We build pallet conveyor lines to order, each for a single customer. Several of them need a rail shuttle with a roller deck that carries one pallet at a time between two roller conveyors facing each other across a gap.

1. Forty sets a year, each with its car, track and on-board controls; our line control gives the orders. Cost to make: at most €20,000 a set.
2. Payload 1000 kg, on pallets 1000 mm wide and 1200 mm long with runners along the travel direction. They may arrive 25 mm off centre.
3. Pallets move on and off at 12 m/min or more, at both ends.
4. Travel at 55 m/min or more, fully loaded, stopping within 5 mm of the station.
5. The conveyors stand 10.16 m apart, steel to steel, with roller tops 632 mm above the floor. Sites vary, so allow 15 mm of height setting up and down.
6. The conveyors' first legs stand 40 mm behind their ends, under the first roller. They have M12 holes 45 and 85 mm above the floor and must be tied to your equipment. The floor under each conveyor is free for 200 mm.
7. The aisle is 1.8 m wide. Its concrete floor may be drilled, and is up to 15 mm out of level.
8. A complete set weighs no more than 1100 kg, the limit of our delivery trailer.
9. Supply: 400 V three-phase, 1800 W.
10. Indoors and dry, with dust and wood splinters. Two shifts, 30 pallets an hour.
11. The area is fenced. An emergency stop removes power (EN 60204-1, category 0), and restart is only from the reset button that we fit at the gate. A stop button is within reach on each side of the car.
12. If control fails at full speed, the loaded car must not touch a conveyor.

---

**What the pallet does to the car**

1. *Load cases.* I estimate the car at 500 kg. Loaded, it puts 1500 kg × 9.81 = 14.7 kN on four wheels. The worst moment is transfer, when the pallet's centre stands over an end roller, 825 mm from the car's middle. One axle then carries everything: 7.4 kN a wheel, or 8.0 kN with the pallet against the near side guides. I design for 8 kN.
2. *Tipping.* The axles stand 552 mm from the middle. At transfer the pallet tips with 1000 × 0.273 = 273 kg·m and the car resists with 500 × 0.552 = 276 kg·m, which is only balance. Axles under the end rollers would cure this, but the chassis would grow into the room for the buffers under the deck's overhang. I keep the short chassis and let the acetal rail wipers, 1 mm above the rails, act as skids. Their outer edge is 768 mm out. About that edge the pallet's 1000 × 0.057 = 57 kg·m meets the car's 500 × 0.768 = 384 kg·m, but only if the wiper brackets hold. No car may go out until they, and the rails' free ends under the skids, are worked out for a pallet rolling on, and load-tested with the force that this gives.

**A level track on a floor that is not**

3. *Rails on feet.* A car running on the floor would carry its 15 mm error to the conveyor. Rails on sleepers with M12 levelling feet remove it.
4. *Rail section.* The rails are S235 flat bar, 22.2 mm thick. The guide rail is two 44.45 mm bars. Over the longest span, 8000 × 577 / 4 = 1154 N·m on 7319 mm³ gives 158 MPa. In an overrun past the last sleeper it reaches about 200 beside the screw holes. Bars of 32 mm would add about 145 kg and break the trailer limit.
5. *Sleepers.* Each is a folded S355 channel with a 12.7 mm pad welded inside. With 8 kN midway between feet 314 mm apart, channel and pad see about 240 MPa. The channel alone would see over 800.
6. *Guiding.* Flanged wheels on both rails would need the gauge held within the flanges' play of 1.4 mm a side. Only the near wheels have a flange, 13 mm wide, in a 15.9 mm slot. The far wheels are plain. Splinters are swept by the wipers, and a fin clears the slot.

**Pulling and stopping 1500 kg**

7. *Travel drive.* A 0.75 kW motor at 1400 rpm through a 15:1 worm gives 5.1 × 15 × 0.83 = 64 N·m. On 220 mm wheels that is 580 N and 64 m/min. Rolling resistance at 1 % takes 147 N and leaves 0.29 m/s². With the deck motor running too, a 1.1 kW motor would exceed the 1800 W supply.
8. *Four driven wheels.* The 10 N·m brake gives 10 × 15 / 0.11 = 1360 N at the rails. One axle at a friction of 0.15 holds only 1100 N and would slide. A second gearmotor works against the cost aim, so a chain couples the axles. The front axle's 14 mm take-up exceeds one 12.7 mm pitch, so a worn chain can be shortened by two links.
9. *Axles.* They are C45, 40 mm at the bearings. 8000 N × 92 mm / 6283 mm³ = 117 MPa. Bought 208 flange bearings, rated about 29 kN, give (29/8)³ = 48 million turns at the worst load. Two shifts use about 2.8 million a year.
10. *Runaway.* Cam switches order creep speed about 1300 mm before the buffers. The brake alone needs 1.075² / (2 × 0.91) = 0.64 m plus its reaction time. Last come two buffers at each end, 1500 J each, against ½ × 1500 × 1.075² = 870 J. At their full stroke the deck is still 10 mm from the conveyor.

**Carrying the pallet across the gap**

11. *Rollers.* Eleven rollers at 165.1 mm leave room beyond a 1200 mm pallet to stop it and detect overhang. The pitch is exactly 13 chain pitches, so 44-link loops need no tensioner. At the station the pallet bridges 250 mm from roller to roller.
12. *Tube.* It is 63.5 × 3 mm S235. With the whole pallet on one roller, 4905 N × 340 mm / 8237 mm³ = 202 MPa. A 2 mm wall would reach 290. The stress reverses with every turn, and S235 bears only about 180 MPa reversed. The end rollers therefore need a 4 mm wall, at 159 MPa, and ends turned to fit its smaller bore. Neither is in the model yet.
13. *Deck drive.* 0.55 kW through 20:1 gives 58 N·m, or 1800 N at the roller surface. Pallet resistance at 5 % is 490 N.
14. *Side guides.* Aluminium collars clamped on the tubes leave 1066 mm between their faces. The middle of this way lies 28 mm from the car's, toward the guide rail.
15. *Height.* A deck welded to the chassis would need a new frame for each site height. Four M24 studs carry it instead. The upper nuts leave 35 mm of thread for raising. Lowering ends after 19 mm, where a deck bracket meets the travel motor's fins.
16. *Deck frame.* Two 70 mm square tubes, 3 mm thick, carry the deck sides. At transfer, with the pallet against the near guides, one tube end takes 9.2 kN, 204 mm outside the stud line: about 115 MPa.

**Power, signals and stopping**

17. *Supply.* A cable fed from one end would pay out over 8 m. A spring reel on the car and a floor funnel near mid-track need only 4.1 m each way.
18. *Position.* Encoder counts drift when wheels slip, so a laser rangefinder reads a reflector on one end stop.
19. *Safety.* Stop buttons, gate and final limits act through a safety relay on two contactors in series. Both brakes then fall in. Reset is at the gate.
20. *Bought parts.* Gearmotors with inverters, bearings, chains, buffers, feet, reel, sensors and switchgear.

**Making forty sets a year**

- Frames, brackets, covers, guards: laser-cut and folded, with no dies of their own. Frames are welded and powder coated.
- Rails and cams: sawn bar, drilled in jigs.
- Wheels, axles, roller ends: turned, with keyways and teeth cut afterwards.
- Roller tubes and the deck's cross tubes: sawn. The rollers' ends are welded in.
- Wiper blocks: sawn acetal.

**Assembly and service**

1. Set out the track's middle 28 mm from the conveyors' centreline, toward the deck-drive side. Set feet and anchors, level the sleepers, and screw down rails and cams.
2. Weld and coat the chassis. Hang the bearing plates, pass the axles through, and fit bearings and wheels.
3. Close and tension the axle chain, then fit its guard.
4. Fit the control box, wiring, covers, wipers and travel gearmotor.
5. Build the deck: lower guard, rollers, drive, chains, upper guard.
6. Lower the deck on its studs, set its height and fit the reel.
7. Put the car on the rails, anchor the end stops and aim the laser.

The control box's door comes off alone, with no cable on it.

**Check against the brief**

- 1000 kg: missed in the end rollers' tubes and in the wiper brackets. The other sections worked above stay below yield, at most 200 of 235 MPa in S235 and 240 of 355 in S355. Fatigue at the axles' shoulders and the welds must be calculated before release. The force of a pallet rolling on has still to be worked out, and the model's brackets aren't sized for it. The stud seats in the chassis need a sum too, for the studs' load at transfer. Brackets, seats and the rails' free ends are then to be load-tested.
- 25 mm off centre: met, 33 mm each way, but only if the track is set out 28 mm to the side, so that the conveyors' centreline meets the middle of the guides. With the car central, only 5 mm is left on the deck-drive side.
- Transfer 12 m/min: met, 14.
- Travel 55 m/min: met, 64.
- Stop within 5 mm: to be tested.
- Roller tops at 632 mm, setting ±15 mm: met, +35 and −19.
- Conveyor spacing and leg ties: met along the track and in height. Where the legs stand across the track is still to be agreed. The end stops reach 148 mm under the conveyors.
- Aisle 1.8 m: met, 1.62 m from the travel inverter to the floor funnel's plug. With the conveyors in the aisle's middle and the track set out 28 mm to the side, 10 mm is left beside that plug.
- Floor 15 mm out of level: met in the track's feet, missed under the roller bow. 18 mm of thread remains for a low spot. Studs over a high spot are cut down. With the deck 15 mm down, the roller bow would strike a floor funnel on a 15 mm high spot by 4 mm, so it must hang higher.
- 1100 kg: met at about 1050 kg, summed from the parts' volumes and catalogue weights.
- 1800 W: not shown with both motors at rated power. 1300 W / 0.8 + 60 W = 1685 W, but the 0.8 is assumed, and 0.74 would exceed the supply. The gearmotors' data sheets must settle it, or the controls must keep both from running at once.
- 30 pallets an hour: to be tested. I expect about a minute for each.
- Category 0 stop and restart at the gate: met by the circuit.
- Stop button on each side: met. One stands on each side of the deck, 743 mm from the car's middle. With both on the deck-drive side, nobody beside the guide rail could reach one. The lead between them crosses under the deck, along the front cross tube.
- Runaway: met in the buffers' energy, 870 J against 3000 J. The pull on the end stops' anchors has to be found from the buffers' force curve, and the anchors are to be pull-tested with it in the site's concrete.
- Dust and splinters: to be tested.
- €20,000: not costed. Parts and labour must be priced before release. Flat-bar rails, folded sheet and one travel gearmotor serve it.

The main weak spot is tipping balance at transfer, where the car relies on its skids. It stays open until their brackets and the rails' free ends are worked out and load-tested.

design.py (build123d, millimetres) builds the pieces and their assembly, and ends with product, the parts list, where each made piece names the folder of its shop programs. Its other words: bodies: what moves as one, the first standing still; joins: how the copies of a body hold; joints: a tree, each at 0 in the pose drawn; stops: copies that meet at the end of a range; couples: gears, screws, belts and cables; cables: drawn only; order: each copy with the way it comes from, and how far; show: about six seconds of the product at work; stands: false if it is held, hung or bolted down; carries: the load of its use; yearly: how many are made in a year; spec: the ratings, loads, sizes and flows of such a product; drives: what moves each axis; tools: tool points with their payload. Part 1 of 5:

FILE: design.py
"""Rail shuttle with a roller deck for 1000 kg pallets. x runs along the rails; the guide rail is on the -y side."""

import math
from types import SimpleNamespace

from build123d import *


# Stock sheet and plate
T2, T3, T5, T6, T8, T10 = 1.9, 3.04, 4.76, 6.35, 7.94, 9.53
BEND_R = {T2: T2, T3: T3, T5: T5, T6: 9, T10: 15}  # inside
S355_BEND_R = 7  # in T5
CLEAR = {3: 3.4, 4: 4.5, 5: 5.5, 6: 6.6, 8: 9, 10: 11, 12: 13.5, 14: 15.5, 24: 26}  # ISO 273 holes
CORE = {4: 3.3, 5: 4.2, 6: 5, 8: 6.8, 10: 8.5, 12: 10.2}  # tap drills
SUNK_HEAD = 2.24  # ISO 10642 head, in screw diameters
WELD_NUT_HOLE = 12.5  # DIN 929 M10
CLINCH_HOLE = {4: 5.4, 5: 6.4, 6: 8.7}
LOCK_T = 2.5  # DIN 25201 wedge-locking washers
WASHER_10, WASHER_14 = (20, 10.5, 2), (28, 15, 2.5)  # ISO 7089

# Track. Places along it count from the rail joint.
JOINT_X = 12
RAIL_Y, RAIL_TOP, RAIL_H = 443, 90, 22.225
RAIL_GAP, RAIL_L = 1, 4950
FLAT_RAIL_W, GUIDE_BAR_W, GUIDE_SLOT = 101.6, 44.45, 15.875
RAIL_SCREW_Y = (GUIDE_BAR_W + GUIDE_SLOT) / 2
SLEEPER_TOP = RAIL_TOP - RAIL_H
SLEEPER_XS = [622 + 568 * k for k in range(8)]  # the outer ones, the last of which is anchored
SLEEPER_W, JOINT_SLEEPER_W, SLEEPER_L, SLEEPER_H = 68, 160, 360, 18
JOINT_SCREW_X = 45
PAD_EDGE, PAD_H, PAD_L = 14, 12.7, 332  # the pad lies so far inside a sleeper's sides, and its forks reach past both feet
FOOT_Y, FOOT_D, FOOT_T, FOOT_H = 157, 55, 5, 100  # a stud that stands more than 10 above the levelled rail is cut down
FOOT_SLOT_W, FOOT_SLOT_L = 16, 58
STRIP_W, STRIP_START, STRIP_END, STRIP_Y = 41.275, 1875, 4090, 73.5
CAM_W, CAM_H, CAM_START, CAM_L, CAM_RAMP = 38.1, 9.525, 2450, 1420, 60
CAM_SCREW_XS = [65 + 215 * k for k in range(7)]
BUFFER_D, BUFFER_L, BUFFER_Z, BUFFER_STROKE = 100, 150, 280, 105
BUFFER_X = RAIL_L - BUFFER_STROKE - 65  # the rail runs on under the wipers through the whole stroke
STOP_X, STOP_W, STOP_H, STOP_FOOT, STOP_RIB_Y, STOP_ANCHOR_XS = BUFFER_X + BUFFER_L, 120, 345, 300, 43, (55, 155, 255)
ANCHOR_DEPTH, STOP_ANCHOR_TOP = 100, 30
REFLECTOR_W, REFLECTOR_RIM, REFLECTOR_BOLT_ZS, REFLECTOR_BOLT_EDGE = 250, 5, (70, 170), 20

# Chassis
END_X, SIDE_Y, TOP_Z, BOTTOM_Z = 703, 500, 363, 105
WEB_Y, WEB_BOTTOM = 325, 108
WEB_OUT, LIP_Y, INNER_X = WEB_Y + T5, SIDE_Y - T3, END_X - T8
LIP_BOTTOM, LIP_END = 328, 687
BEAM_TOP_X, BEAM_EAR_X, BEAM_EAR_YS = 535, 463, (178, 250)
BEAM_BOTTOM, BEAM_FLANGE_X, BEAM_STEP_Y, BEAM_STEP_Z = 173, 585, 315, 212
BEAM_WINDOWS, BEAM_WINDOW_W = ((71, 122), (206, 92)), 70  # middle and length along y, on both sides
BEAM_NOTCH_X, BEAM_NOTCH_Y, BULKHEAD_X = 636, 263, 420
SILL_Y, SILL_Z, SILL_TOP, SILL_TIE_W = 402, 112, 146, 88
LUG_L, LUG_H = 32, 32
ACCESS_D, ACCESS_Y, ACCESS_Z = 50, 377, 205
TOP_HOLES = ((484, 462, 11), (484, 378, 11), (525, 392, 45), (53, 378, 11))  # x, y, diameter, at both ends
TOP_SLOT_Y, TOP_SLOT = 387, (62, 45)
WEB_SLOT_Z, WEB_SLOT = 325, (110, 26)
TOP_TAB_X = 670  # from here a side member's top runs on flat to the end beam
CHEEK_EAR, CHEEK_ARM, CHEEK_BOLTS = (112, -24), ((70, 20), (160, 110), (160, 150)), ((82, 68), (145, 134))  # the rear bearing plates, from the axle toward the car's middle and up
PANEL_TOP, PANEL_WAIST_Z, PANEL_WAIST_X, PANEL_SKIRT_Z, PANEL_SKIRT_XS = 360, 116, 412, 103, (438, 645)
PANEL_BOLT_XS, PANEL_BOLT_ZS = [270 * k - 675 for k in range(6)], (342, 133)
DOOR_X, DOOR_GAP, PANEL_PLAY = 270, 2, 3  # slots under the bolts' heads take up the welded frame's scatter
RETURN_W, RETURN_GAP, RETURN_ZS, RETURN_SCREW_Y, RETURN_SCREW_ZS = 38, 1.5, (220, 357), 478, (234, 347)  # shims fill the gap
WINDOW_ZS, WINDOWS = (162, 275), ((23, 381), (-260, -23))
PANE_T, PANE_XS, PANE_ZS, NYLON_T = 3, (-285, 402), (147, 296), 1.6
PANE_BOLTS = [(x, z) for x in (-272, 0, 195, 390) for z in (156, 286)]
WIPER_W, WIPER_L, WIPER_Z, WIPER_SHOULDER_Z, WIPER_NECK_W, WIPER_TOP = 100, 65, 110, 171, 62, 207
WIPER_BOLTS, WIPER_SETTING = ((0, 191), (-31, 149), (31, 149)), 4  # slots under the heads set the blocks to the rail
BLOCK_L, BLOCK_H, SHORT_BLOCK_W, BLOCK_SCREW_X, BLOCK_SCREW_Y = 41.275, 19.05, 41, 42, 30
FIN_TOP, FIN_BOTTOM, FIN_X = 160, 80, 75

# Chain ISO 606 08B-1
CHAIN = SimpleNamespace(pitch=12.7, roller=8.51, between=7.75, inner=11.3, outer=14.4, pin=4.45, pin_l=17, plate=11.8, waist=9.8)
TOOTH_W, TOOTH_BEVEL = 7.2, (3, 1)

# Running gear. A chain couples the axles, so that all four wheels drive and brake.
AXLE_RUN, AXLE_TEETH = 87, 22  # pitches between the axles
TAKE_UP_BACK, TAKE_UP_OUT = 4, 10  # the front axle's way on its jack screws: over one pitch in all, so a worn chain is shortened by two links and taken up anew
TAKE_UP, SLOT_X = TAKE_UP_BACK + TAKE_UP_OUT, (TAKE_UP_OUT - TAKE_UP_BACK) / 2
CHAIN_RAIL = SimpleNamespace(length=860, height=17, t=6, ramp=(30, 4), drop=0.5, stud_xs=(-375, -125, 125, 375), play=2)  # drop: under the rollers of a taut run
RAIL_STUD_D, RAIL_STUD_L, RAIL_STUD_TAP, RAIL_STUD_COLLAR = 12, 40, 12, (15, 4)  # weld studs, tapped M6
SHOULDER_SCREW = SimpleNamespace(head=(13, 3.1), slot=(1.6, 1.5), d=8, length=6.1, thread=9)  # DIN 923 M6 x 6
AXLE_CHAIN_Y = RAIL_STUD_L + CHAIN_RAIL.t / 2 - WEB_Y
AXLE_SPROCKET = SimpleNamespace(teeth=AXLE_TEETH, bore=44.45, hub=70, length=40, key=(14, 9, 36, 5.5, 3.8), grub=8)  # key DIN 6885
AXLE_X, WHEEL_D, WHEEL_W = AXLE_RUN * CHAIN.pitch / 2, 220, 80
AXLE_Z = RAIL_TOP + WHEEL_D / 2
WHEEL_FLANGE_D, WHEEL_FLANGE_ROOT, WHEEL_FLANGE_TIP = 242, 13, 10
HUB_D, HUB_IN, HUB_OUT, WHEEL_FLOOR, WHEEL_RECESS_DS, PILOT_D = 70, 57, 7, 14, (160, 184), 70
STUB_FLANGE_D, STUB_FLANGE_T, STUB_NECK_D, STUB_SPIGOT_L, STUB_ROOM_D, STUB_ROOM_Z = 118, 20, 46, 5, 50, 11
STUB_BOLT_PCD, STUB_TAP_DEPTH, STUB_DRILL_DEPTH, PILOT_FIT = 94, 20, 25, 0.07
AXLE_D, JOURNAL_D, SEAT_D, SHAFT_FIT, HUB_FIT = AXLE_SPROCKET.bore, 40, 35, 0.02, 0.04  # g6 in bearings, f7 in keyed hubs
KEY_W, KEY_H, KEY_L, KEY_SHAFT_DEPTH, KEY_HUB_DEPTH = 10, 8, 50, 5, 3.3  # DIN 6885
END_WASHER_D, END_WASHER_T, END_GAP = 48, 6, 1.5
TAP_DEPTH, TAP_DRILL_DEPTH = 28, 34  # M12 in the shafts' ends
UCF = SimpleNamespace(side=130, hub_d=100, bolts=102, hole=16, flange=16, height=36, middle=21, seat=80,
                      outer_w=21, rim=51.8, inner_w=49.2, short=19, grub=8, grub_end=8)  # UCF208
AXLE_GUARD = SimpleNamespace(length=630, width=58, height=68, ear=87, ear_end=400, plate_gap=10, seam=0.5,
                             screw_xs=(180, 360), screw_z=80)  # inside, from the car's middle and the axles
PLATE_HALF = 70  # the plates under the flange units' bolt heads, about their axle
JACK = SimpleNamespace(reach=90, gap=10, width=32, height=38, t=12.7, axis=24, screw=45)  # reach: from the axle to the screw's tip; axis: from the web
AXLE_HOLE_D, STUB_HOLE_D = 100, 60  # an axle goes through the web with its sprocket on
JOURNAL_Y = WEB_OUT + UCF.middle - UCF.short
SEAT_Y, HUB_FACE_Y = RAIL_Y - HUB_IN, RAIL_Y + HUB_OUT
WHEEL_KEY_Y = (SEAT_Y + HUB_FACE_Y) / 2

# Gearmotors, about the middle of the output: the output runs along y
TRAVEL = SimpleNamespace(ratio=15, offset=85, length=180, width=114, below=95, above=125, boss_d=132, hollow_d=50, bearing=(80, 16),
                         wheel_d=132, shaft_d=25, shaft_bearing=(52, 15), bell_x=150, bell_d=164, frame_d=148, fin_d=180,
                         cowl_x=288, cowl_d=192, end_x=485, shield_x=318, stator_d=134, rotor_d=80, fan_x=392,
                         brake_d=126, brake_l=62)
DECK = SimpleNamespace(ratio=20, offset=63, length=144, width=100, below=72, above=102, boss_d=104, hollow_d=40, bearing=(68, 15),
                       wheel_d=96, shaft_d=20, shaft_bearing=(42, 12), bell_x=110, bell_d=140, frame_d=124, fin_d=146,
                       cowl_x=225, cowl_d=156, end_x=322, shield_x=240, stator_d=112, rotor_d=66, fan_x=286,
                       brake_d=104, brake_l=42)
RELEASE = SimpleNamespace(x=28, d=8, reach=125, knob=18, slot=(36, 10))  # the travel brake's hand release, behind the end shield
COWL_SCREW_X, COWL_SCREW_TURN, COWL_SCREW_H = 360, -17, 5
MOTOR_RPM, RUN_GAP = 1400, 0.05
TRAVEL_Y, DECK_GEAR_Y = -600, 720
HOLLOW_L = TRAVEL.width + 6
ARM_BOLT_PCD, ARM_RING_D, ARM_BORE, ARM_EYE_D = 112, 140, 84, 60
BUSH_D, BUSH_BORE, BUSH_L, BUSH_PRESS = 40, 20, 20, 0.06
PIN_D, PIN_YS, PIN_SEAT_L, PIN_FIT, PIN_HOLE_D = 25.4, (-410, -552), 26, 0.06, 32
ARM_PIN = (PIN_D / 2 - BULKHEAD_X, 165)
DECK_FLANGE_D, DECK_FLANGE_T, DECK_FLANGE_BOLTS, DECK_PILOT_D, DECK_SHAFT_D = 160, 12, 92, 80, 25

# Deck
ROLLERS, ROLLER_PITCH, ROLLER_Z = 11, 165.1, 600
ROLLER_XS = [(k - ROLLERS // 2) * ROLLER_PITCH for k in range(ROLLERS)]
DECK_X, DECK_IN, DECK_Z = 890, 604, 485
DECK_OUT, FLANGE_TOP = DECK_IN + T5, DECK_Z + T5
DECK_SIDE_TOP, DECK_SIDE_FLANGE_Y, DRIVE_BEAM_TOP, DRIVE_BEAM_FLANGE_Y = 637, 546, 650, 528
TUBE_X, TUBE_W, TUBE_WALL, TUBE_R, TUBE_END = 375, 69.85, 3, 6, 631
TUBE_TOP = DECK_Z - T5
TUBE_Z = TUBE_TOP - TUBE_W / 2
TUBE_PLAY, CAP_T, CAP_DEPTH = 0.5, 5, 17
BEARER_Y, BEARER_W, BEARER_H = 402, 106, 55
STUD_X, STUD_TOP, STUD_L = 230, 547, 220
STUD_PAD = (120, 130)
SADDLE_W, SADDLE_Y, SADDLE_H, SADDLE_BOLT_X, SADDLE_BOLT_Y = 210, 495, 85, 78, 567
BRACKET_OUTLINE = ((147, 611), (147, 568), (94, 515), (94, 450), (38, 394))  # half of it, from the top
BRACKET_SLOT_L, COLLAR_W, COLLAR_ZS = 276, 122, (398, 498)
GUARD_Y, GUARD_TOP, GUARD_SEAM_Z, GUARD_BOTTOM, GUARD_LIP, GUARD_HOLE_D = 543, 654, 591, 516, 30, 72
UPPER_SCREW_XS = [ROLLER_PITCH * k for k in (-3.5, -1.5, 2.5, 4.5)]  # where the chain runs in the inner row
LOWER_SCREW_XS = [ROLLER_PITCH * k for k in (-4.5, -2.5, 2.5, 4.5)]
UPPER_SCREW_Z, LOWER_SCREW_Z, LOWER_LIP_Z = 634, 505, 496
NOTCH_W, CHAIN_WAY_W = 372, 230
BEAM_HOLE_Y, BEAM_HOLE_D = 560, 30  # in the drive beam's flange, over each saddle
MOTOR_PLATE_W, MOTOR_PLATE_ZS, MOTOR_BOLT_XS, MOTOR_BOLT_Z, MOTOR_SLOT_L = 350, (270, 560), (-140, -50, 50, 140), 532, 31
MOTOR_WING_X, MOTOR_WING_ZS = -250, (404, 476)
DRIVE_GUARD_W, DRIVE_GUARD_ZS, DRIVE_GUARD_SCREW_X, DRIVE_GUARD_SCREW_ZS = 300, (290, GUARD_BOTTOM - 1), 164, (320, 450)

# The track's ends. Running on past a station, the car meets the final limit, then the buffers, whose whole stroke ends short of the plant's conveyor.
STATION_LEAD, OVERRUN_SPARE = 30, 10  # before the buffers; left between deck and conveyor at full stroke
LIMIT_LEAD = STATION_LEAD / 2
CONVEYOR_X = BUFFER_X + BUFFER_STROKE + DECK_X - END_X + OVERRUN_SPARE  # the conveyor's nearest steel
CONVEYOR_LEG_X, CONVEYOR_TIE_ZS = CONVEYOR_X + 40, (45, 85)  # its first legs stand under its first roller, and are bolted to the end stops' ribs

# Rollers
ROLLER_D, ROLLER_WALL, ROLLER_YS = 63.5, 3, (-573, 552)
SPIGOT_D, SPIGOT_L, RIM_T, THROAT_D = 57.2, 16, 3, 40
BEARING_BORE, BEARING_D, BEARING_W, BEARING_RACE_D = 20, 47, 14, 28.6  # 6204-2RS C3
BEARING_SEAT_D, AXLE_SEAT_D = BEARING_D - 0.02, BEARING_BORE - SHAFT_FIT  # N7 on the ring that turns; the still ring slides on g6
ROLLER_AXLE_D, AXLE_SEAT_L, SPACER_D, SPACER_L, END_PLAY = 20.637, 25, 27, 6.5, 0.5  # the spacers locate the roller; the play takes up the sawn lengths
ROLLER_END = DECK_IN - SPACER_L - END_PLAY
FLANGE_D, FLANGE_W, FLANGE_BEVEL, FLANGE_SLIT, FLANGE_BORE = 120, 28, 13, 3, ROLLER_D + 0.3
FLANGE_SCREW_X, FLANGE_SCREW_Z, FLANGE_SEAT_Y, FLANGE_CBORE_D, FLANGE_TAP_Y, FLANGE_DRILL_Y = 46, 11, 14, 14.287, 21, 25
FLANGE_YS, NEAR_FLANGED, FAR_FLANGED = (-589, 533), (0, 1, 3, 5, 7, 9, 10), (0, 2, 4, 6, 8, 10)

# The rollers' chains. The roller pitch is a whole number of links.
TEETH, SPROCKET_HUB_D, CHAIN_YS = 18, 58, (590, 570)
LOOP_RUN, DRIVE_RUN, DRIVEN_ROLLER = round(ROLLER_PITCH / CHAIN.pitch), 20.5, 4  # pitches in a straight run: loops of 44 and 72 links
DRIVE_X = ROLLER_XS[DRIVEN_ROLLER] + ROLLER_PITCH / 2
DRIVE_DROP = math.sqrt((DRIVE_RUN * CHAIN.pitch) ** 2 - (ROLLER_PITCH / 2) ** 2)
DRIVE_Z = ROLLER_Z - DRIVE_DROP
DECK_KEY = (8, 7, 25, 4, 3.3)  # DIN 6885: width, height, length, depth in shaft and hub
DRIVE_SPROCKET = SimpleNamespace(teeth=TEETH, bore=DECK_SHAFT_D, hub=52, length=30, key=DECK_KEY, grub=6)
GRUB_SEAT = 16  # from a sprocket's teeth to its grub screw

# Supply. A spring reel on the car lays its cable on the floor beside the sleepers, to either side of a funnel near the track's middle.
REEL_X, REEL_Z, REEL_CABLE_D, REEL_TURNS = -550, 435, 12, (5, 4)  # turns in each layer: 4.2 m to pay out and two and a half that stay
REEL_BEND_R = 7.5 * REEL_CABLE_D  # inside the cable's bend, on the drum, the roller bow and the funnel alike
REEL = SimpleNamespace(boss_d=150, boss_l=4, spring_d=190, spring_l=45, case_d=250, case_l=72, wall=3, core_d=2 * REEL_BEND_R, ring_d=120, ring_l=75,
                       mouth=110, mouth_size=(44, 60), tap=18, entry_d=20)
REEL_BOLTS = [(x, y) for x in (-48, 48) for y in (-28, 28)]
REEL_PLATE_WS, REEL_PLATE_ZS, REEL_BOLT_XS, REEL_ENTRY_HOLE = (130, 256), (388, 512, 556), (-110, 110), 32  # a tee, whose stem passes the saddle
FEED_OFFSET = -REEL_BEND_R - REEL_CABLE_D  # the cable drops plumb from the drum's side into the bow's throat
FEED_CREST, FEED_W, FEED_WALL = REEL_BEND_R + REEL_CABLE_D / 2 + 2, 50, 5  # bow and funnel: from the throat to each arc's middle, and across
BOW_Z, BOW_ROLLER_D, BOW_STEP, BOW_BAND = 155, 18, 15, 36  # under its lowest rollers: it clears the funnel with the deck at its lowest
FUNNEL_L, FUNNEL_CLAMP_H, FEED_BOX, FEED_ANCHOR_X, FEED_INLET_Z = 290, 15, (90, 80, 56), 65, 30
FUNNEL_H = FUNNEL_CLAMP_H + REEL_BEND_R + REEL_CABLE_D
REEL_Y = DECK_OUT + T6
LANE_Y = REEL_Y + REEL.spring_l + REEL.case_l / 2

# Electrics
GROMMET_HOLE, GROMMET_BORE, WAY_X, WAY_Y, WAY_Z = 32, 24, 650, 372, 325
NEAR_CABLE_HOLE, FAR_CABLE_HOLE, INLET_AT, ANTENNA_AT, LEAD_HOLE = (-355, 185), (-330, 289), (-370, 190), (340, 290), (375, 215)
COUPLER_D, COUPLER_L, PLUG_L, PLUG_SEAT, SUPPLY_PLUG_AXIS, SUPPLY_PLUG_L = 23, 18, 40, 8, 46, 50
STOP_BUTTON_X, STOP_BUTTON_SIZE, STOP_BUTTON_SCREW_X, STOP_PLUG_L = 4.5 * ROLLER_PITCH, (84, 40, 30), 33, 22  # one on each side of the deck
STOP_LANE_Z, STOP_RETURN_Z, STOP_DROP_X, TRUNK_HOLDER_XS = 572, 548, 540, (-300, -150)
STOP_HOLDERS = [(580, STOP_LANE_Z), (580, STOP_RETURN_Z), (780, STOP_RETURN_Z)]  # on the drive beam; the first has its like on the deck side
STOP_RISE_X, STOP_CROSS_Z, STOP_CROSS_YS, STOP_CROSS_HOLDER_YS = 500, 460, (450, 400), (-330, 0, 330)  # the lead between the buttons, along the front cross tube
BOX_L, BOX_H, BOX_D, BOX_WALL, BOX_Z, BOX_PAD, BOX_CORNER, BOX_EAR = 460, 170, 117, 4, 235, 13, 17, 18
LID_T, SEAL_W, SEAL_T, SEAL_GAP = 3, 3.5, 3, 2  # the foam is squeezed by a third
BOX_STUDS = [(a * (BOX_L / 2 + 10), b * (BOX_H - BOX_EAR) / 2) for a in (-1, 1) for b in (-1, 1)]
LID_SCREWS = [(x, y) for x in (-222, 222) for y in (-77, 77)]
GLANDS = {"travel": (-1, -54, 42), "deck": (-1, -54, 88), "trunk": (-1, -20, 88), "range": (-1, 14, 88), "limit": (-1, 26, 48),
          "supply": (1, 30, 45), "stop": (1, -42, 100), "earth": (1, 54, 78), "cam": (1, -56, 62), "antenna": (1, 46, 101)}  # end, across, depth
GLAND_THREADS = {name: 20 if name in ("travel", "deck", "trunk", "supply") else 12 for name in GLANDS}
DIN_XS, DIN_SCREW_XS = (-85, 215), (-75, 205)
GEAR = {"Radio module": (25, 100, 75, 4), "Safety relay": (35, 100, 90, 6), "Power supply": (32, 90, 90, 5), "Terminal block": (30, 70, 50, 5),
        "Contactor": (45, 78, 85, 5), "Breaker": (45, 85, 72, 3)}  # width, height, depth, terminals a side
GEAR_XS = {"Radio module-1": -71, "Safety relay-1": -40, "Power supply-1": -5.5, "Terminal block-1": 151.5, "Terminal block-2": 27,
           "Contactor-1": 112.5, "Contactor-2": 66, "Breaker-1": 190.5}
BOARD_X, BOARD_L, BOARD_W, BOARD_T, BOARD_R, BOARD_HOLE_D = -152, 110, 90, 1.6, 2, 3.2
BOARD_HOLES = [(x, y) for x in (-50, 50) for y in (-40, 40)]
BOARD_PORTS = {"trunk": (-36, -20), "range": (-12, 14), "limit": (-36, 26), "supply": (40, 30), "relay": (40, 12), "radio": (40, -10), "bus": (40, -31)}
HUB_BOX_XS, HUB_BOX_Z = (95, 195), BOX_Z + 68
CELL_XS, CELL_Y = [ROLLER_PITCH * k + 6 for k in (-4.5, -3.5, 3.5, 4.5)], -572
PROBE_D, PROBE_L, PROBE_OUTLET, PROBE_GAP, PROBE_NUT = 18, 55, (25, 68), 4, (24, 4)  # inductive switches M18 x 1; the outlet of the angled plug
PROBE_BRACKET, PROBE_BRACKET_Z, PROBE_REACH, PROBE_SCREWS = (38, 50, 38), 126, 21, ((-17, 28), (17, 28))
CAM_PROBE_X, LIMIT_Y = 315, RAIL_Y - STRIP_Y
FLAG_START, FLAG_END = BUFFER_X - END_X - LIMIT_LEAD + BULKHEAD_X - PROBE_REACH, SLEEPER_XS[-1] + 80  # a final limit opens with the flag under half of its face
CELL_SIZE, CELL_SCREWS, CELL_TILT, CELL_Z = (12, 21, 32), 25.4, 52, 32  # the beam meets the near runner of a pallet 1000 wide, wherever it lies between the flanges
CELL_BRACKET, CELL_FOOT_SCREWS = (30, 34, 52), ((20, -7), (20, 7))
AIM = SimpleNamespace(y=-146, length=100, toe=14, heel=22, height=46, drop=28, yaw_x=38, pitch_x=27, swing=3)  # the rangefinder's bracket, between two of the beam's windows
RANGER_X, RANGER_SIZE, RANGER_TAP, RANGER_WASHER = -640, (70, 36, 44), 9, (15, 5.3, 1)
RANGER_Y, RANGER_Z = AIM.y + AIM.heel + RANGER_SIZE[1] / 2, BEAM_BOTTOM - AIM.drop
MOTOR_LANE, MOTOR_FEEDS, STRIPPED = -70, {"travel": (-6, 28), "deck": (6, 40)}, 6  # along the contactor and deep; where the cores leave a sheath
OVERRIDE_LANE = -63
CLIP_XS, CLIP_WALL, CELL_LANE_Y = (-510, -110, 110, 510), 1.5, -550
RING_T, RING_L, RING_Z = 1, 26, 2.8
STUD_FLANGE_D, STUD_FLANGE_T, WELD_STUD_TOP = 13, 1, 13

X, Y, Z = Vector(1, 0, 0), Vector(0, 1, 0), Vector(0, 0, 1)
UP = (Align.CENTER, Align.CENTER, Align.MIN)
DOWN = (Align.CENTER, Align.CENTER, Align.MAX)
BOTH = (-1, 1)


# ---------------------------------------------------------------- sketches and features that many pieces share

def outline(*points):
    """A face through corners (u, v), or (u, v, radius) where a corner is rounded."""
    with BuildSketch(mode=Mode.PRIVATE) as sketch:
        with BuildLine():
            Polyline(*[p[:2] for p in points], close=True)
        make_face()
        for u, v, radius in [p for p in points if len(p) == 3]:
            fillet(sketch.vertices().sort_by_distance((u, v, 0))[0], radius)
    face = sketch.sketch.face()
    return face if face.normal_at().Z > 0 else -face


def mirrored(*points):
    """An outline that is symmetric about v, from its right half."""
    return outline(*points, *[(-p[0], *p[1:]) for p in reversed(points)])


def folded(t, *points, r=None):
    """The section of a sheet with square bends. The metal lies left of the points."""
    r = r or BEND_R[t]
    ways = [(Vector(b) - Vector(a)).normalized() for a, b in zip(points, points[1:])]
    lefts = [Z.cross(way) * t for way in ways]
    one, other = [points[0]], [tuple(Vector(points[0]) + lefts[0])[:2]]
    for k, p in enumerate(points[1:-1]):
        outside = ways[k].cross(ways[k + 1]).Z > 0
        one.append((*p, r + t if outside else r))
        other.append((*tuple(Vector(p) + lefts[k] + lefts[k + 1])[:2], r if outside else r + t))
    return outline(*one, points[-1], tuple(Vector(points[-1]) + lefts[-1])[:2], *reversed(other))


def block(xs, ys, zs, mode=Mode.ADD):
    with Locations((sum(xs) / 2, sum(ys) / 2, sum(zs) / 2)):
        Box(abs(xs[1] - xs[0]), abs(ys[1] - ys[0]), abs(zs[1] - zs[0]), mode=mode)


def rounds(axis, places, d, span, mode=Mode.ADD):
    """Cylinders along "x", "y" or "z" over span, at places given by the other two coordinates."""
    middle = sum(span) / 2
    with Locations(*[{"x": (middle, a, b), "y": (a, middle, b), "z": (a, b, middle)}[axis] for a, b in places]):
        Cylinder(d / 2, abs(span[1] - span[0]), rotation={"x": (0, 90, 0), "y": (90, 0, 0), "z": (0, 0, 0)}[axis], mode=mode)


def holes(axis, places, d, span):
    rounds(axis, places, d, span, Mode.SUBTRACT)


def spin(*points, mode=Mode.ADD):
    """A half section (radius, z), revolved about z."""
    revolve(Plane.XZ * outline(*points), Axis.Z, mode=mode)


def end_thread(z, way):
    """A blind M12 hole with its lead-in, from the face at z; way is the sign of the direction into the metal."""
    core = CORE[12] / 2
    spin(*[(r, z + way * depth) for r, depth in ((0, 0), (6.3, 0), (6, 0.3), (6, TAP_DEPTH), (core, TAP_DEPTH), (core, TAP_DRILL_DEPTH),
                                                 (0, TAP_DRILL_DEPTH + core * math.tan(math.radians(31))))], mode=Mode.SUBTRACT)


def sunk_holes(places, top, d=8):
    with Locations(*[(x, y, top) for x, y in places]):
        CounterSinkHole(CLEAR[d] / 2, SUNK_HEAD * d / 2, counter_sink_angle=90)


def slots_along_x(places, d, play, span):
    """Slots through a wall that stands across y."""
    with BuildSketch(world_face(max(span)), mode=Mode.PRIVATE) as slots:
        with Locations(*places):
            SlotCenterToCenter(play, d)
    extrude(slots.sketch, abs(span[1] - span[0]), mode=Mode.SUBTRACT)


def square(side):
    return [(a * side / 2, b * side / 2) for a in BOTH for b in BOTH]


def polar(radius, degrees):
    return radius * math.cos(math.radians(degrees)), radius * math.sin(math.radians(degrees))


def at(x, y, z, up=Z, along=None):
    """A place: the piece's z axis points along up, and its x axis along along."""
    return Location(Plane((x, y, z), along or (Y if abs(up.X) > 0.9 else X), up))


def clock(degrees):
    """A direction square to the rollers' axes, from +x toward +z."""
    x, z = polar(1, degrees)
    return Vector(x, 0, z)


def world_face(y):
    """The plane at y with the coordinates (x, z); it looks toward -y."""
    return Plane.XZ.offset(-y)


# ---------------------------------------------------------------- track

def rail_bar(width, rows):
    with BuildPart() as bar:
        block((RAIL_GAP / 2, RAIL_L), (-width / 2, width / 2), (0, RAIL_H))
        sunk_holes([(x, y) for x in (JOINT_SCREW_X, *SLEEPER_XS) for y in rows], RAIL_H)
    return bar.part


def make_flat_rail():
    return rail_bar(FLAT_RAIL_W, (-RAIL_SCREW_Y, RAIL_SCREW_Y))


def make_guide_bar():
    """Two of these, with a slot between them, make the guide rail."""
    return rail_bar(GUIDE_BAR_W, (0,))


STRIP_SCREW_XS = [x for x in SLEEPER_XS if STRIP_START < x < STRIP_END]


def make_cam_strip():
    with BuildPart() as strip:
        block((0, STRIP_END - STRIP_START), (-STRIP_W / 2, STRIP_W / 2), (0, RAIL_H))
        sunk_holes([(x - STRIP_START, 0) for x in STRIP_SCREW_XS], RAIL_H)
        holes("z", [(CAM_START - STRIP_START + x, 0) for x in CAM_SCREW_XS], 8, (0, RAIL_H))
    return strip.part


def make_cam():
    run = CAM_H * math.tan(math.radians(CAM_RAMP))
    with BuildPart() as cam:
        extrude(Plane.XZ * outline((0, 0), (CAM_L, 0), (CAM_L - run, CAM_H), (run, CAM_H)), CAM_W / 2, both=True)
        sunk_holes([(x, 0) for x in CAM_SCREW_XS], CAM_H)
    return cam.part


def make_limit_flag():
    """Screwed to the last sleeper, along the rail's inner side; the final limit switch stops over it."""
    with BuildPart() as flag:
        block((0, FLAG_END - FLAG_START), (-STRIP_W / 2, STRIP_W / 2), (0, RAIL_H))
        sunk_holes([(SLEEPER_XS[-1] - FLAG_START, 0)], RAIL_H)
    return flag.part


def foot_slots(depth, run_out=0):
    with BuildSketch(mode=Mode.PRIVATE) as slots:
        with Locations(*[(0, s * (FOOT_Y + (FOOT_SLOT_W - FOOT_SLOT_L + run_out) / 2)) for s in BOTH]):
            SlotOverall(FOOT_SLOT_L + run_out, FOOT_SLOT_W, rotation=90)
    extrude(slots.sketch, -depth, mode=Mode.SUBTRACT)


def sleeper(width, screws):
    with BuildPart() as channel:
        section = folded(T5, (width / 2, -SLEEPER_H), (width / 2, 0), (-width / 2, 0), (-width / 2, -SLEEPER_H), r=S355_BEND_R)
        extrude(Plane.XZ * section, SLEEPER_L / 2, both=True)
        foot_slots(T5)
        holes("z", screws, CLEAR[8], (-T5, 0))
    return channel.part


def channel_pad(width, screws):
    """Welded into a sleeper's channel: it carries the wheel load out to the levelling nuts and holds the rail screws' threads."""
    with BuildPart() as pad:
        block((PAD_EDGE - width / 2, width / 2 - PAD_EDGE), (-PAD_L / 2, PAD_L / 2), (-PAD_H, 0))
        foot_slots(PAD_H, run_out=FOOT_SLOT_W)
        holes("z", screws, 8, (-PAD_H, 0))
    return pad.part


PAD_SCREWS = [(0, s * y) for s in BOTH for y in (RAIL_SCREW_Y, STRIP_Y)]
JOINT_SCREWS = [(a * JOINT_SCREW_X, b * RAIL_SCREW_Y) for a in BOTH for b in BOTH]


def make_sleeper():
    return sleeper(SLEEPER_W, PAD_SCREWS)


def make_sleeper_pad():
    return channel_pad(SLEEPER_W, PAD_SCREWS)


def make_joint_sleeper():
    return sleeper(JOINT_SLEEPER_W, JOINT_SCREWS)


def make_joint_pad():
    return channel_pad(JOINT_SLEEPER_W, JOINT_SCREWS)


def make_end_stop():
    """Anchored to the floor beyond the rail's end, in line with a web of the chassis."""
    with BuildPart() as stop:
        extrude(Plane.XZ * folded(T10, (0, STOP_H), (0, 0), (STOP_FOOT, 0)), STOP_W / 2, both=True)
        fillet(stop.edges().filter_by(Axis.X).group_by(Axis.Z)[-1], 8)
        holes("z", [(x, 0) for x in STOP_ANCHOR_XS], CLEAR[12], (0, T10))
        holes("x", [(0, BUFFER_Z)], CLEAR[12], (0, T10))
        holes("x", [(0, z) for z in REFLECTOR_BOLT_ZS], 8, (0, T10))
    return stop.part


def make_stop_rib():
    """Its two holes fix the plant's conveyor beyond the buffer's stroke."""
    top, toe, relief = BUFFER_Z + BUFFER_D / 2, STOP_FOOT - 10, T10 + BEND_R[T10] + 1
    with BuildPart() as rib:
        extrude(outline((T10, relief), (relief, T10), (toe, T10), (toe, T10 + 12), (T10 + 12, top), (T10, top)), T10)
        holes("z", [(CONVEYOR_LEG_X - STOP_X, z) for z in CONVEYOR_TIE_ZS], CLEAR[12], (0, T10))
    return rib.part


def make_buffer():
    with BuildPart() as buffer:
        spin((0, -25), (6, -25), (6, 0), (BUFFER_D / 2, 0), (BUFFER_D / 2, BUFFER_L, 10), (0, BUFFER_L))
    return buffer.part


def make_reflector_plate():
    """Drawn in (y, z). Its arm is bolted to an end stop, under the buffer, and holds the foil on the rangefinder's beam."""
    half, edge = REFLECTOR_W / 2 + REFLECTOR_RIM, REFLECTOR_BOLT_EDGE
    with BuildPart() as plate:
        block((RANGER_Y - half, RANGER_Y + half), (RANGER_Z - half, RANGER_Z + half), (0, T5))
        block((-WEB_Y - edge, RANGER_Y), (REFLECTOR_BOLT_ZS[0] - edge, REFLECTOR_BOLT_ZS[1] + edge), (0, T5))
        fillet(plate.edges().filter_by(Axis.Z), 8)
        holes("z", [(-WEB_Y, z) for z in REFLECTOR_BOLT_ZS], CLEAR[8], (0, T5))
    return plate.part


def make_reflector():
    with BuildPart() as reflector:
        Box(REFLECTOR_W, REFLECTOR_W, 0.5, align=UP)
    return reflector.part


def make_foot():
    with BuildPart() as foot:
        spin((0, 0), (FOOT_D / 2, 0), (FOOT_D / 2, FOOT_T), (6, FOOT_T), (6, FOOT_H - 1), (5, FOOT_H), (0, FOOT_H))
    return foot.part


def make_anchor(height):  # the length that is bonded into the floor is left off
    with BuildPart() as anchor:
        spin((0, 0), (6, 0), (6, height - 1), (5, height), (0, height))
    return anchor.part


# ---------------------------------------------------------------- chassis; its members have their origin on the floor under the car's middle

AXLE_GUARD_SCREWS = [(a * x, AXLE_Z + b * AXLE_GUARD.screw_z) for b in BOTH for a in BOTH for x in AXLE_GUARD.screw_xs]


def make_side_member():
    with BuildPart() as member:
        section = folded(T5, (LIP_Y, LIP_BOTTOM), (LIP_Y, TOP_Z), (WEB_Y, TOP_Z), (WEB_Y, WEB_BOTTOM), r=S355_BEND_R)
        extrude(Plane.YZ * section, INNER_X, both=True)
        top, web, bend = (TOP_Z - T5, TOP_Z), (WEB_Y, WEB_OUT), S355_BEND_R + T5
        for s in BOTH:
            block((s * LIP_END, s * END_X), (LIP_Y - T5 - S355_BEND_R, SIDE_Y), (LIP_BOTTOM, TOP_Z), Mode.SUBTRACT)  # room for the panel's return
            block((s * (TOP_TAB_X - T5), s * END_X), (WEB_Y, WEB_Y + bend), (TOP_Z - bend - T5, TOP_Z), Mode.SUBTRACT)  # the tab's relief
            block((s * TOP_TAB_X, s * INNER_X), (WEB_Y, WEB_Y + bend), top)
            for x, y, d in (*TOP_HOLES, (STUD_X, BEARER_Y, CLEAR[24])):
                holes("z", [(s * x, y)], d, top)
            holes("y", [(s * AXLE_X, AXLE_Z)], AXLE_HOLE_D, web)
            slots_along_x([(s * (AXLE_X + SLOT_X) + x, AXLE_Z + z) for x, z in square(UCF.bolts)], CLEAR[14], TAKE_UP, web)
            holes("y", [(s * (AXLE_X - x), AXLE_Z + z) for x, z in CHEEK_BOLTS], CLEAR[8], web)
        holes("y", [(s * WAY_X, WAY_Z) for s in BOTH], GROMMET_HOLE, web)
        holes("y", [(-x, HUB_BOX_Z) for x in HUB_BOX_XS], 4, web)
        holes("y", AXLE_GUARD_SCREWS, 6, web)
        holes("y", [(x, PANEL_BOLT_ZS[0]) for x in PANEL_BOLT_XS], WELD_NUT_HOLE, (LIP_Y - T5, LIP_Y))
        with BuildSketch(Plane.XY.offset(TOP_Z)):
            with Locations((0, TOP_SLOT_Y)):
                SlotOverall(*TOP_SLOT)
        with BuildSketch(world_face(WEB_Y)):
            with Locations((0, WEB_SLOT_Z)):
                SlotOverall(*WEB_SLOT)
        extrude(amount=-T5, mode=Mode.SUBTRACT)
    return member.part


def make_stud_pad():
    """Welded under the side member's top, where a deck stud stands."""
    with BuildPart() as pad:
        with BuildSketch():
            RectangleRounded(*STUD_PAD, 10)
        extrude(amount=T6)
        Hole(CLEAR[24] / 2)
    return pad.part


def make_end_beam():
    with BuildPart() as beam:
        section = folded(T5, (BEAM_FLANGE_X, BEAM_BOTTOM), (END_X, BEAM_BOTTOM), (END_X, TOP_Z), (BEAM_EAR_X, TOP_Z))
        extrude(Plane.XZ * section, WEB_Y, both=True)
        near, far = BEAM_EAR_YS
        between_ears = outline((BEAM_EAR_X, -far), (BEAM_TOP_X, -near), (BEAM_TOP_X, near), (BEAM_EAR_X, far))
        extrude(Plane.XY.offset(TOP_Z) * between_ears, -T5, mode=Mode.SUBTRACT)
        for s in BOTH:
            block((END_X - 3 * T5, END_X), (s * BEAM_STEP_Y, s * WEB_Y), (BEAM_BOTTOM, BEAM_STEP_Z), Mode.SUBTRACT)
            block((BEAM_FLANGE_X, BEAM_NOTCH_X), (s * BEAM_NOTCH_Y, s * WEB_Y), (BEAM_BOTTOM, BEAM_BOTTOM + T5), Mode.SUBTRACT)  # for the axles' chain and its guard
        with BuildSketch(Plane.XY.offset(BEAM_BOTTOM)):
            for y, length in BEAM_WINDOWS:
                with Locations(*[((BEAM_FLANGE_X + END_X) / 2 - T5, s * y) for s in BOTH]):
                    RectangleRounded(BEAM_WINDOW_W, length, 4)
        extrude(amount=T5, mode=Mode.SUBTRACT)
        holes("z", [(s * AIM.yaw_x - RANGER_X, -AIM.y) for s in BOTH], 5, (BEAM_BOTTOM, BEAM_BOTTOM + T5))
    return beam.part


def make_end_plate():
    with BuildPart() as plate:
        extrude(outline((WEB_Y, TOP_Z), (WEB_Y, BEAM_STEP_Z), (BEAM_STEP_Y, BEAM_STEP_Z), (BEAM_STEP_Y, BOTTOM_Z + 14),
                        (BEAM_STEP_Y + 14, BOTTOM_Z), (SIDE_Y, BOTTOM_Z), (SIDE_Y, TOP_Z)), T8)
        holes("z", [(ACCESS_Y, ACCESS_Z)], ACCESS_D, (0, T8))  # the way to the bearing's grub screws
        holes("z", [(RAIL_Y + y, z) for y, z in WIPER_BOLTS], WELD_NUT_HOLE, (0, T8))
        holes("z", [(RETURN_SCREW_Y, z) for z in RETURN_SCREW_ZS], CLEAR[5], (0, T8))
    return plate.part


def probe_screws(middle):
    return [(middle + u, PROBE_BRACKET_Z + z) for u, z in PROBE_SCREWS]


def make_bulkhead():
    inner, outer, top, bottom, corner = WEB_OUT, LIP_Y - T5, TOP_Z - T5, SILL_Z, 8
    with BuildPart() as plate:
        extrude(outline((inner, bottom), (outer + T5, bottom), (outer + T5, LIP_BOTTOM - 1), (outer, LIP_BOTTOM - 1), (outer, top - corner),
                        (outer - corner, top), (inner + corner, top), (inner, top - corner)), T5)
        holes("z", [(WAY_Y, WAY_Z)], GROMMET_HOLE, (0, T5))
        holes("z", probe_screws(LIMIT_Y), 4, (0, T5))
    return plate.part


def make_sill():
    with BuildPart() as sill:
        extrude(Plane.YZ * folded(T5, (SILL_Y, SILL_Z), (LIP_Y, SILL_Z), (LIP_Y, SILL_TOP), r=S355_BEND_R), BULKHEAD_X, both=True)
        block((-SILL_TIE_W / 2, SILL_TIE_W / 2), (WEB_OUT, SILL_Y), (SILL_Z, SILL_Z + T5))
        holes("y", [(x, PANEL_BOLT_ZS[1]) for x in PANEL_BOLT_XS[1:-1]], WELD_NUT_HOLE, (LIP_Y - T5, LIP_Y))
    return sill.part


def make_lug():
    with BuildPart() as lug:
        block((INNER_X - LUG_L, INNER_X), (PANEL_BOLT_ZS[1] - LUG_H / 2, PANEL_BOLT_ZS[1] + LUG_H / 2), (0, T5))
        holes("z", [(PANEL_BOLT_XS[-1], PANEL_BOLT_ZS[1])], WELD_NUT_HOLE, (0, T5))
    return lug.part


def panel(side, span, openings=(), windows=()):
    """The cover of a side member, or a span of it, with a return behind the end plate; side is the sign of its y."""
    end, face = INNER_X - RETURN_GAP, (side * LIP_Y, side * SIDE_Y)
    corners = [(end, SIDE_Y - RETURN_W), (end, SIDE_Y), (-end, SIDE_Y), (-end, SIDE_Y - RETURN_W)]
    with BuildPart() as cover:
        extrude(Plane.XY.offset(RETURN_ZS[0]) * folded(T3, *[(side * x, side * y) for x, y in corners]), RETURN_ZS[1] - RETURN_ZS[0])
        flat = end - 2 * T3
        shape = mirrored((flat, PANEL_TOP), (flat, PANEL_WAIST_Z), (PANEL_SKIRT_XS[1] + 20, PANEL_WAIST_Z), (PANEL_SKIRT_XS[1], PANEL_SKIRT_Z),
                         (PANEL_SKIRT_XS[0], PANEL_SKIRT_Z), (PANEL_WAIST_X, PANEL_WAIST_Z))
        extrude(world_face(max(face)) * shape, T3)
        slots_along_x([(x, z) for x in PANEL_BOLT_XS for z in PANEL_BOLT_ZS], CLEAR[10], PANEL_PLAY, face)
        holes("x", [(side * RETURN_SCREW_Y, z) for z in RETURN_SCREW_ZS], CLINCH_HOLE[5], (-END_X, END_X))
        for places, d in openings:
            holes("y", places, d, face)
        for x0, x1 in windows:
            extrude(world_face(max(face)) * outline(*[(x, z, 4) for x, z in zip((x0, x1, x1, x0), sorted(WINDOW_ZS * 2))]), T3, mode=Mode.SUBTRACT)
        block(span, (-END_X, END_X), (0, TOP_Z), Mode.INTERSECT)
    return cover.part


def make_near_panel():
    behind_the_motor = [([(-AXLE_X, AXLE_Z)], STUB_HOLE_D), ([ARM_PIN], PIN_HOLE_D), ([NEAR_CABLE_HOLE], COUPLER_D + 0.5),
                        (probe_screws(-CAM_PROBE_X), CLINCH_HOLE[4])]
    return panel(-1, (-END_X, END_X), [(PANE_BOLTS, CLEAR[6]), *behind_the_motor], WINDOWS)


def make_antenna_cover():
    return panel(1, (DOOR_X, END_X), [([ANTENNA_AT], 16.5), ([LEAD_HOLE], GROMMET_HOLE), (probe_screws(CAM_PROBE_X), CLINCH_HOLE[4])])


def make_cable_cover():
    return panel(1, (-END_X, -DOOR_X), [([FAR_CABLE_HOLE], COUPLER_D + 0.5), ([INLET_AT], 25.5)])

def make_box_door():
    """It comes off alone, with no cable on it, and frees the control box."""
    return panel(1, (DOOR_GAP - DOOR_X, DOOR_X - DOOR_GAP))


def make_return_shim():
    """Pushed in along -x between a return and its end plate; the fitter picks its thickness."""
    with BuildPart() as shim:
        block((-9, 15), (-8, 8), (0, RETURN_GAP))
        holes("z", [(0, 0)], CLEAR[5], (0, RETURN_GAP))
        block((-9, 0), (-CLEAR[5] / 2, CLEAR[5] / 2), (0, RETURN_GAP), Mode.SUBTRACT)
    return shim.part


def make_pane():
    with BuildPart() as pane:
        extrude(outline(*[(x, z, 4) for x, z in zip((*PANE_XS, *PANE_XS[::-1]), sorted(PANE_ZS * 2))]), PANE_T)
        holes("z", PANE_BOLTS, 7, (0, PANE_T))
    return pane.part


def make_wiper_bracket():
    half, neck = WIPER_W / 2, WIPER_NECK_W / 2
    with BuildPart() as bracket:
        extrude(Plane.XZ * folded(T6, (0, WIPER_TOP), (0, WIPER_Z), (WIPER_L, WIPER_Z)), half, both=True)
        front = mirrored((neck, WIPER_TOP, 4), (neck, WIPER_SHOULDER_Z), (half, WIPER_SHOULDER_Z, 15), (half, WIPER_Z))
        extrude(Plane.YZ * front, WIPER_L, mode=Mode.INTERSECT)
        fillet(bracket.edges().filter_by(Axis.Z).group_by(Axis.X)[-1], 6)
        with BuildSketch(Plane.YZ):
            with Locations(*WIPER_BOLTS):
                SlotCenterToCenter(WIPER_SETTING, CLEAR[10], rotation=90)
        extrude(amount=T6, mode=Mode.SUBTRACT)
        holes("z", [(BLOCK_SCREW_X, s * BLOCK_SCREW_Y) for s in BOTH], CLEAR[8], (WIPER_Z, WIPER_Z + T6))
    return bracket.part


def make_fin():
    """Stiffens the bracket on the guide side; its tip clears the rail's slot."""
    shelf = WIPER_Z + T6
    with BuildPart() as fin:
        extrude(outline((T6, FIN_TOP), (T6, shelf + 10), (T6 + 10, shelf), (WIPER_L, shelf), (WIPER_L, FIN_BOTTOM), (FIN_X, FIN_BOTTOM),
                        (FIN_X, shelf + 3), (FIN_X - 41, FIN_TOP)), T10)
    return fin.part


def wiper_block(width, screw_ys):
    """It runs 1 above the rail, and is the skid that the car lands on if a pallet on an end roller starts to tip it."""
    with BuildPart() as wiper:
        block((WIPER_L - BLOCK_L - BLOCK_SCREW_X, WIPER_L - BLOCK_SCREW_X), (-width / 2, width / 2), (-BLOCK_H, 0))
        holes("z", [(0, y) for y in screw_ys], 8, (-BLOCK_H, 0))
    return wiper.part


def make_long_wiper():
    return wiper_block(2 * BLOCK_SCREW_Y + SHORT_BLOCK_W, (-BLOCK_SCREW_Y, BLOCK_SCREW_Y))


def make_short_wiper():
    return wiper_block(SHORT_BLOCK_W, (0,))


# ---------------------------------------------------------------- running gear

AXLE_END = HUB_FACE_Y - END_GAP
STUB_Y = RAIL_Y + WHEEL_FLOOR
STUB_SHOULDER, STUB_KEY_Z = -TRAVEL_Y - HOLLOW_L / 2 - STUB_Y, -TRAVEL_Y - STUB_Y
STUB_END = STUB_SHOULDER + HOLLOW_L - END_GAP
STUB_BOLTS = [polar(STUB_BOLT_PCD / 2, 45 + 90 * k) for k in range(4)]
WHEEL_KEYS = (WHEEL_KEY_Y, -WHEEL_KEY_Y)
AXLE_SPROCKET_KEY_Y = AXLE_CHAIN_Y + (TOOTH_W - AXLE_SPROCKET.length) / 2
WHEEL_KEY = (KEY_W, KEY_H, KEY_L, KEY_SHAFT_DEPTH, KEY_HUB_DEPTH)


def keyways(zs, d=SEAT_D, sizes=WHEEL_KEY):
    width, height, length, depth, _ = sizes
    with BuildSketch(Plane.YZ.offset(d / 2 - depth), mode=Mode.PRIVATE) as slots:
        with Locations(*[(0, z) for z in zs]):
            SlotOverall(length, width, rotation=90)
    extrude(slots.sketch, height, mode=Mode.SUBTRACT)


def make_axle():
    seat, journal, bar = (SEAT_D - HUB_FIT) / 2, (JOURNAL_D - SHAFT_FIT) / 2, AXLE_D / 2
    steps = [(0, AXLE_END), (seat - 1, AXLE_END), (seat, AXLE_END - 1), (seat, SEAT_Y), (journal - 0.5, SEAT_Y), (journal, SEAT_Y - 0.5),
             (journal, JOURNAL_Y), (bar - 0.5, JOURNAL_Y), (bar, JOURNAL_Y - 0.5)]
    with BuildPart() as shaft:
        spin(*steps, *[(r, -z) for r, z in reversed(steps)])
        end_thread(AXLE_END, -1)
        end_thread(-AXLE_END, 1)
        keyways(WHEEL_KEYS)
        keyways([AXLE_SPROCKET_KEY_Y], AXLE_D, AXLE_SPROCKET.key)
    return shaft.part


def flange_unit_holes():
    holes("z", [(0, 0)], AXLE_HOLE_D, (0, T6))
    holes("z", square(UCF.bolts), CLEAR[14], (0, T6))


def make_bearing_plate():
    """Bridges the web's slots under a rear flange unit's bolts. Two bolts of its own fix it, and so the driven axle. x points to the car's middle."""
    half, (ear, ear_top), (waist, neck, tip) = PLATE_HALF, CHEEK_EAR, CHEEK_ARM
    with BuildPart() as plate:
        extrude(outline((-half, -half, 12), (ear, -half, 20), (ear, ear_top, 20), (half, ear_top, 10), (*waist, 10), (*neck, 10), (*tip, 6), (-half, tip[1], 12)), T6)
        flange_unit_holes()
        holes("z", CHEEK_BOLTS, CLEAR[8], (0, T6))
    return plate.part


def make_tension_plate():
    """Bridges the slots under a front flange unit's bolts, and slides with them; a jack screw bears on its upturned tongue."""
    with BuildPart() as plate:
        with BuildSketch():
            RectangleRounded(2 * PLATE_HALF, 2 * PLATE_HALF, 12)
        extrude(amount=T6)
        extrude(Plane.XZ * folded(T6, (0, 0), (JACK.reach, 0), (JACK.reach, JACK.height)), JACK.width / 2, both=True)
        flange_unit_holes()
    return plate.part


def make_jack_lug():
    """Welded on the web by its edge y = 0."""
    with BuildPart() as lug:
        extrude(mirrored((JACK.width / 2, 0), (JACK.width / 2, JACK.height, 8)), JACK.t)
        holes("z", [(0, JACK.axis)], 10, (0, JACK.t))
    return lug.part


def make_chain_rail():
    """Its top edge stands between the chain's inner plates and carries the rollers. It floats in slots on the screws' shoulders, and so can grow with the heat."""
    c = CHAIN_RAIL
    x, top = c.length / 2, c.height / 2
    with BuildPart() as rail:
        extrude(mirrored((x, -top), (x, top - c.ramp[1]), (x - c.ramp[0], top)), c.t)
        with BuildSketch():
            with Locations(*[(u, 0) for u in c.stud_xs]):
                SlotCenterToCenter(c.play, SHOULDER_SCREW.d + 0.2)
        extrude(amount=c.t, mode=Mode.SUBTRACT)
    return rail.part


def make_chain_rail_stud():
    with BuildPart() as stud:
        Cylinder(RAIL_STUD_D / 2, RAIL_STUD_L, align=UP)
        Cylinder(RAIL_STUD_COLLAR[0] / 2, RAIL_STUD_COLLAR[1], align=UP)
        holes("z", [(0, 0)], 6, (RAIL_STUD_L - RAIL_STUD_TAP, RAIL_STUD_L))
    return stud.part


def make_right_axle_guard():
    """A quarter of the case that shuts in the axles' chain against the near web. The plate under the flange unit's bolt heads passes beneath its end."""
    g = AXLE_GUARD
    with BuildPart() as guard:
        section = folded(T2, (0, g.ear), (0, g.height), (g.width, g.height), (g.width, g.seam))
        extrude(Plane.YZ.offset(g.seam) * section, g.length - T2 - g.seam)
        end, front = folded(T2, (g.length - 10, g.height), (g.length, g.height), (g.length, g.seam)), g.width - T2 - g.seam
        extrude(world_face(front) * end, front - g.plate_gap)
        block((g.ear_end, g.length), (0, g.plate_gap), (0, g.ear), Mode.SUBTRACT)
        with Locations((AXLE_X - CHEEK_BOLTS[0][0], g.plate_gap, g.height)):
            Box(20, 8, 10, mode=Mode.SUBTRACT)  # clears the head of a bearing plate's bolt
        slots_along_x([(AXLE_X + SLOT_X, 0)], AXLE_D + 4, TAKE_UP, (g.width, g.width + T2))
        holes("y", [(x, g.screw_z) for x in g.screw_xs], CLEAR[6], (0, T2))
    return guard.part


def make_left_axle_guard():
    return mirror(make_right_axle_guard(), Plane.YZ)


def make_drive_stub():
    """Bolted to the rear guide wheel, over the axle's end washer; the travel gearmotor rides on it."""
    seat, neck, flange, spigot, room = (SEAT_D - HUB_FIT) / 2, STUB_NECK_D / 2, STUB_FLANGE_D / 2, (PILOT_D - PILOT_FIT) / 2, STUB_ROOM_D / 2
    with BuildPart() as stub:
        spin((0, STUB_END), (seat - 1, STUB_END), (seat, STUB_END - 1), (seat, STUB_SHOULDER), (neck - 0.5, STUB_SHOULDER), (neck, STUB_SHOULDER - 0.5),
             (neck, STUB_FLANGE_T + 3), (neck + 3, STUB_FLANGE_T), (flange - 1, STUB_FLANGE_T), (flange, STUB_FLANGE_T - 1), (flange, 1), (flange - 1, 0),
             (spigot, 0), (spigot, 1 - STUB_SPIGOT_L), (spigot - 1, -STUB_SPIGOT_L), (room, -STUB_SPIGOT_L), (room, STUB_ROOM_Z), (0, STUB_ROOM_Z))
        end_thread(STUB_END, -1)
        keyways([STUB_KEY_Z])
        holes("z", STUB_BOLTS, CLEAR[10], (0, STUB_FLANGE_T))
    return stub.part
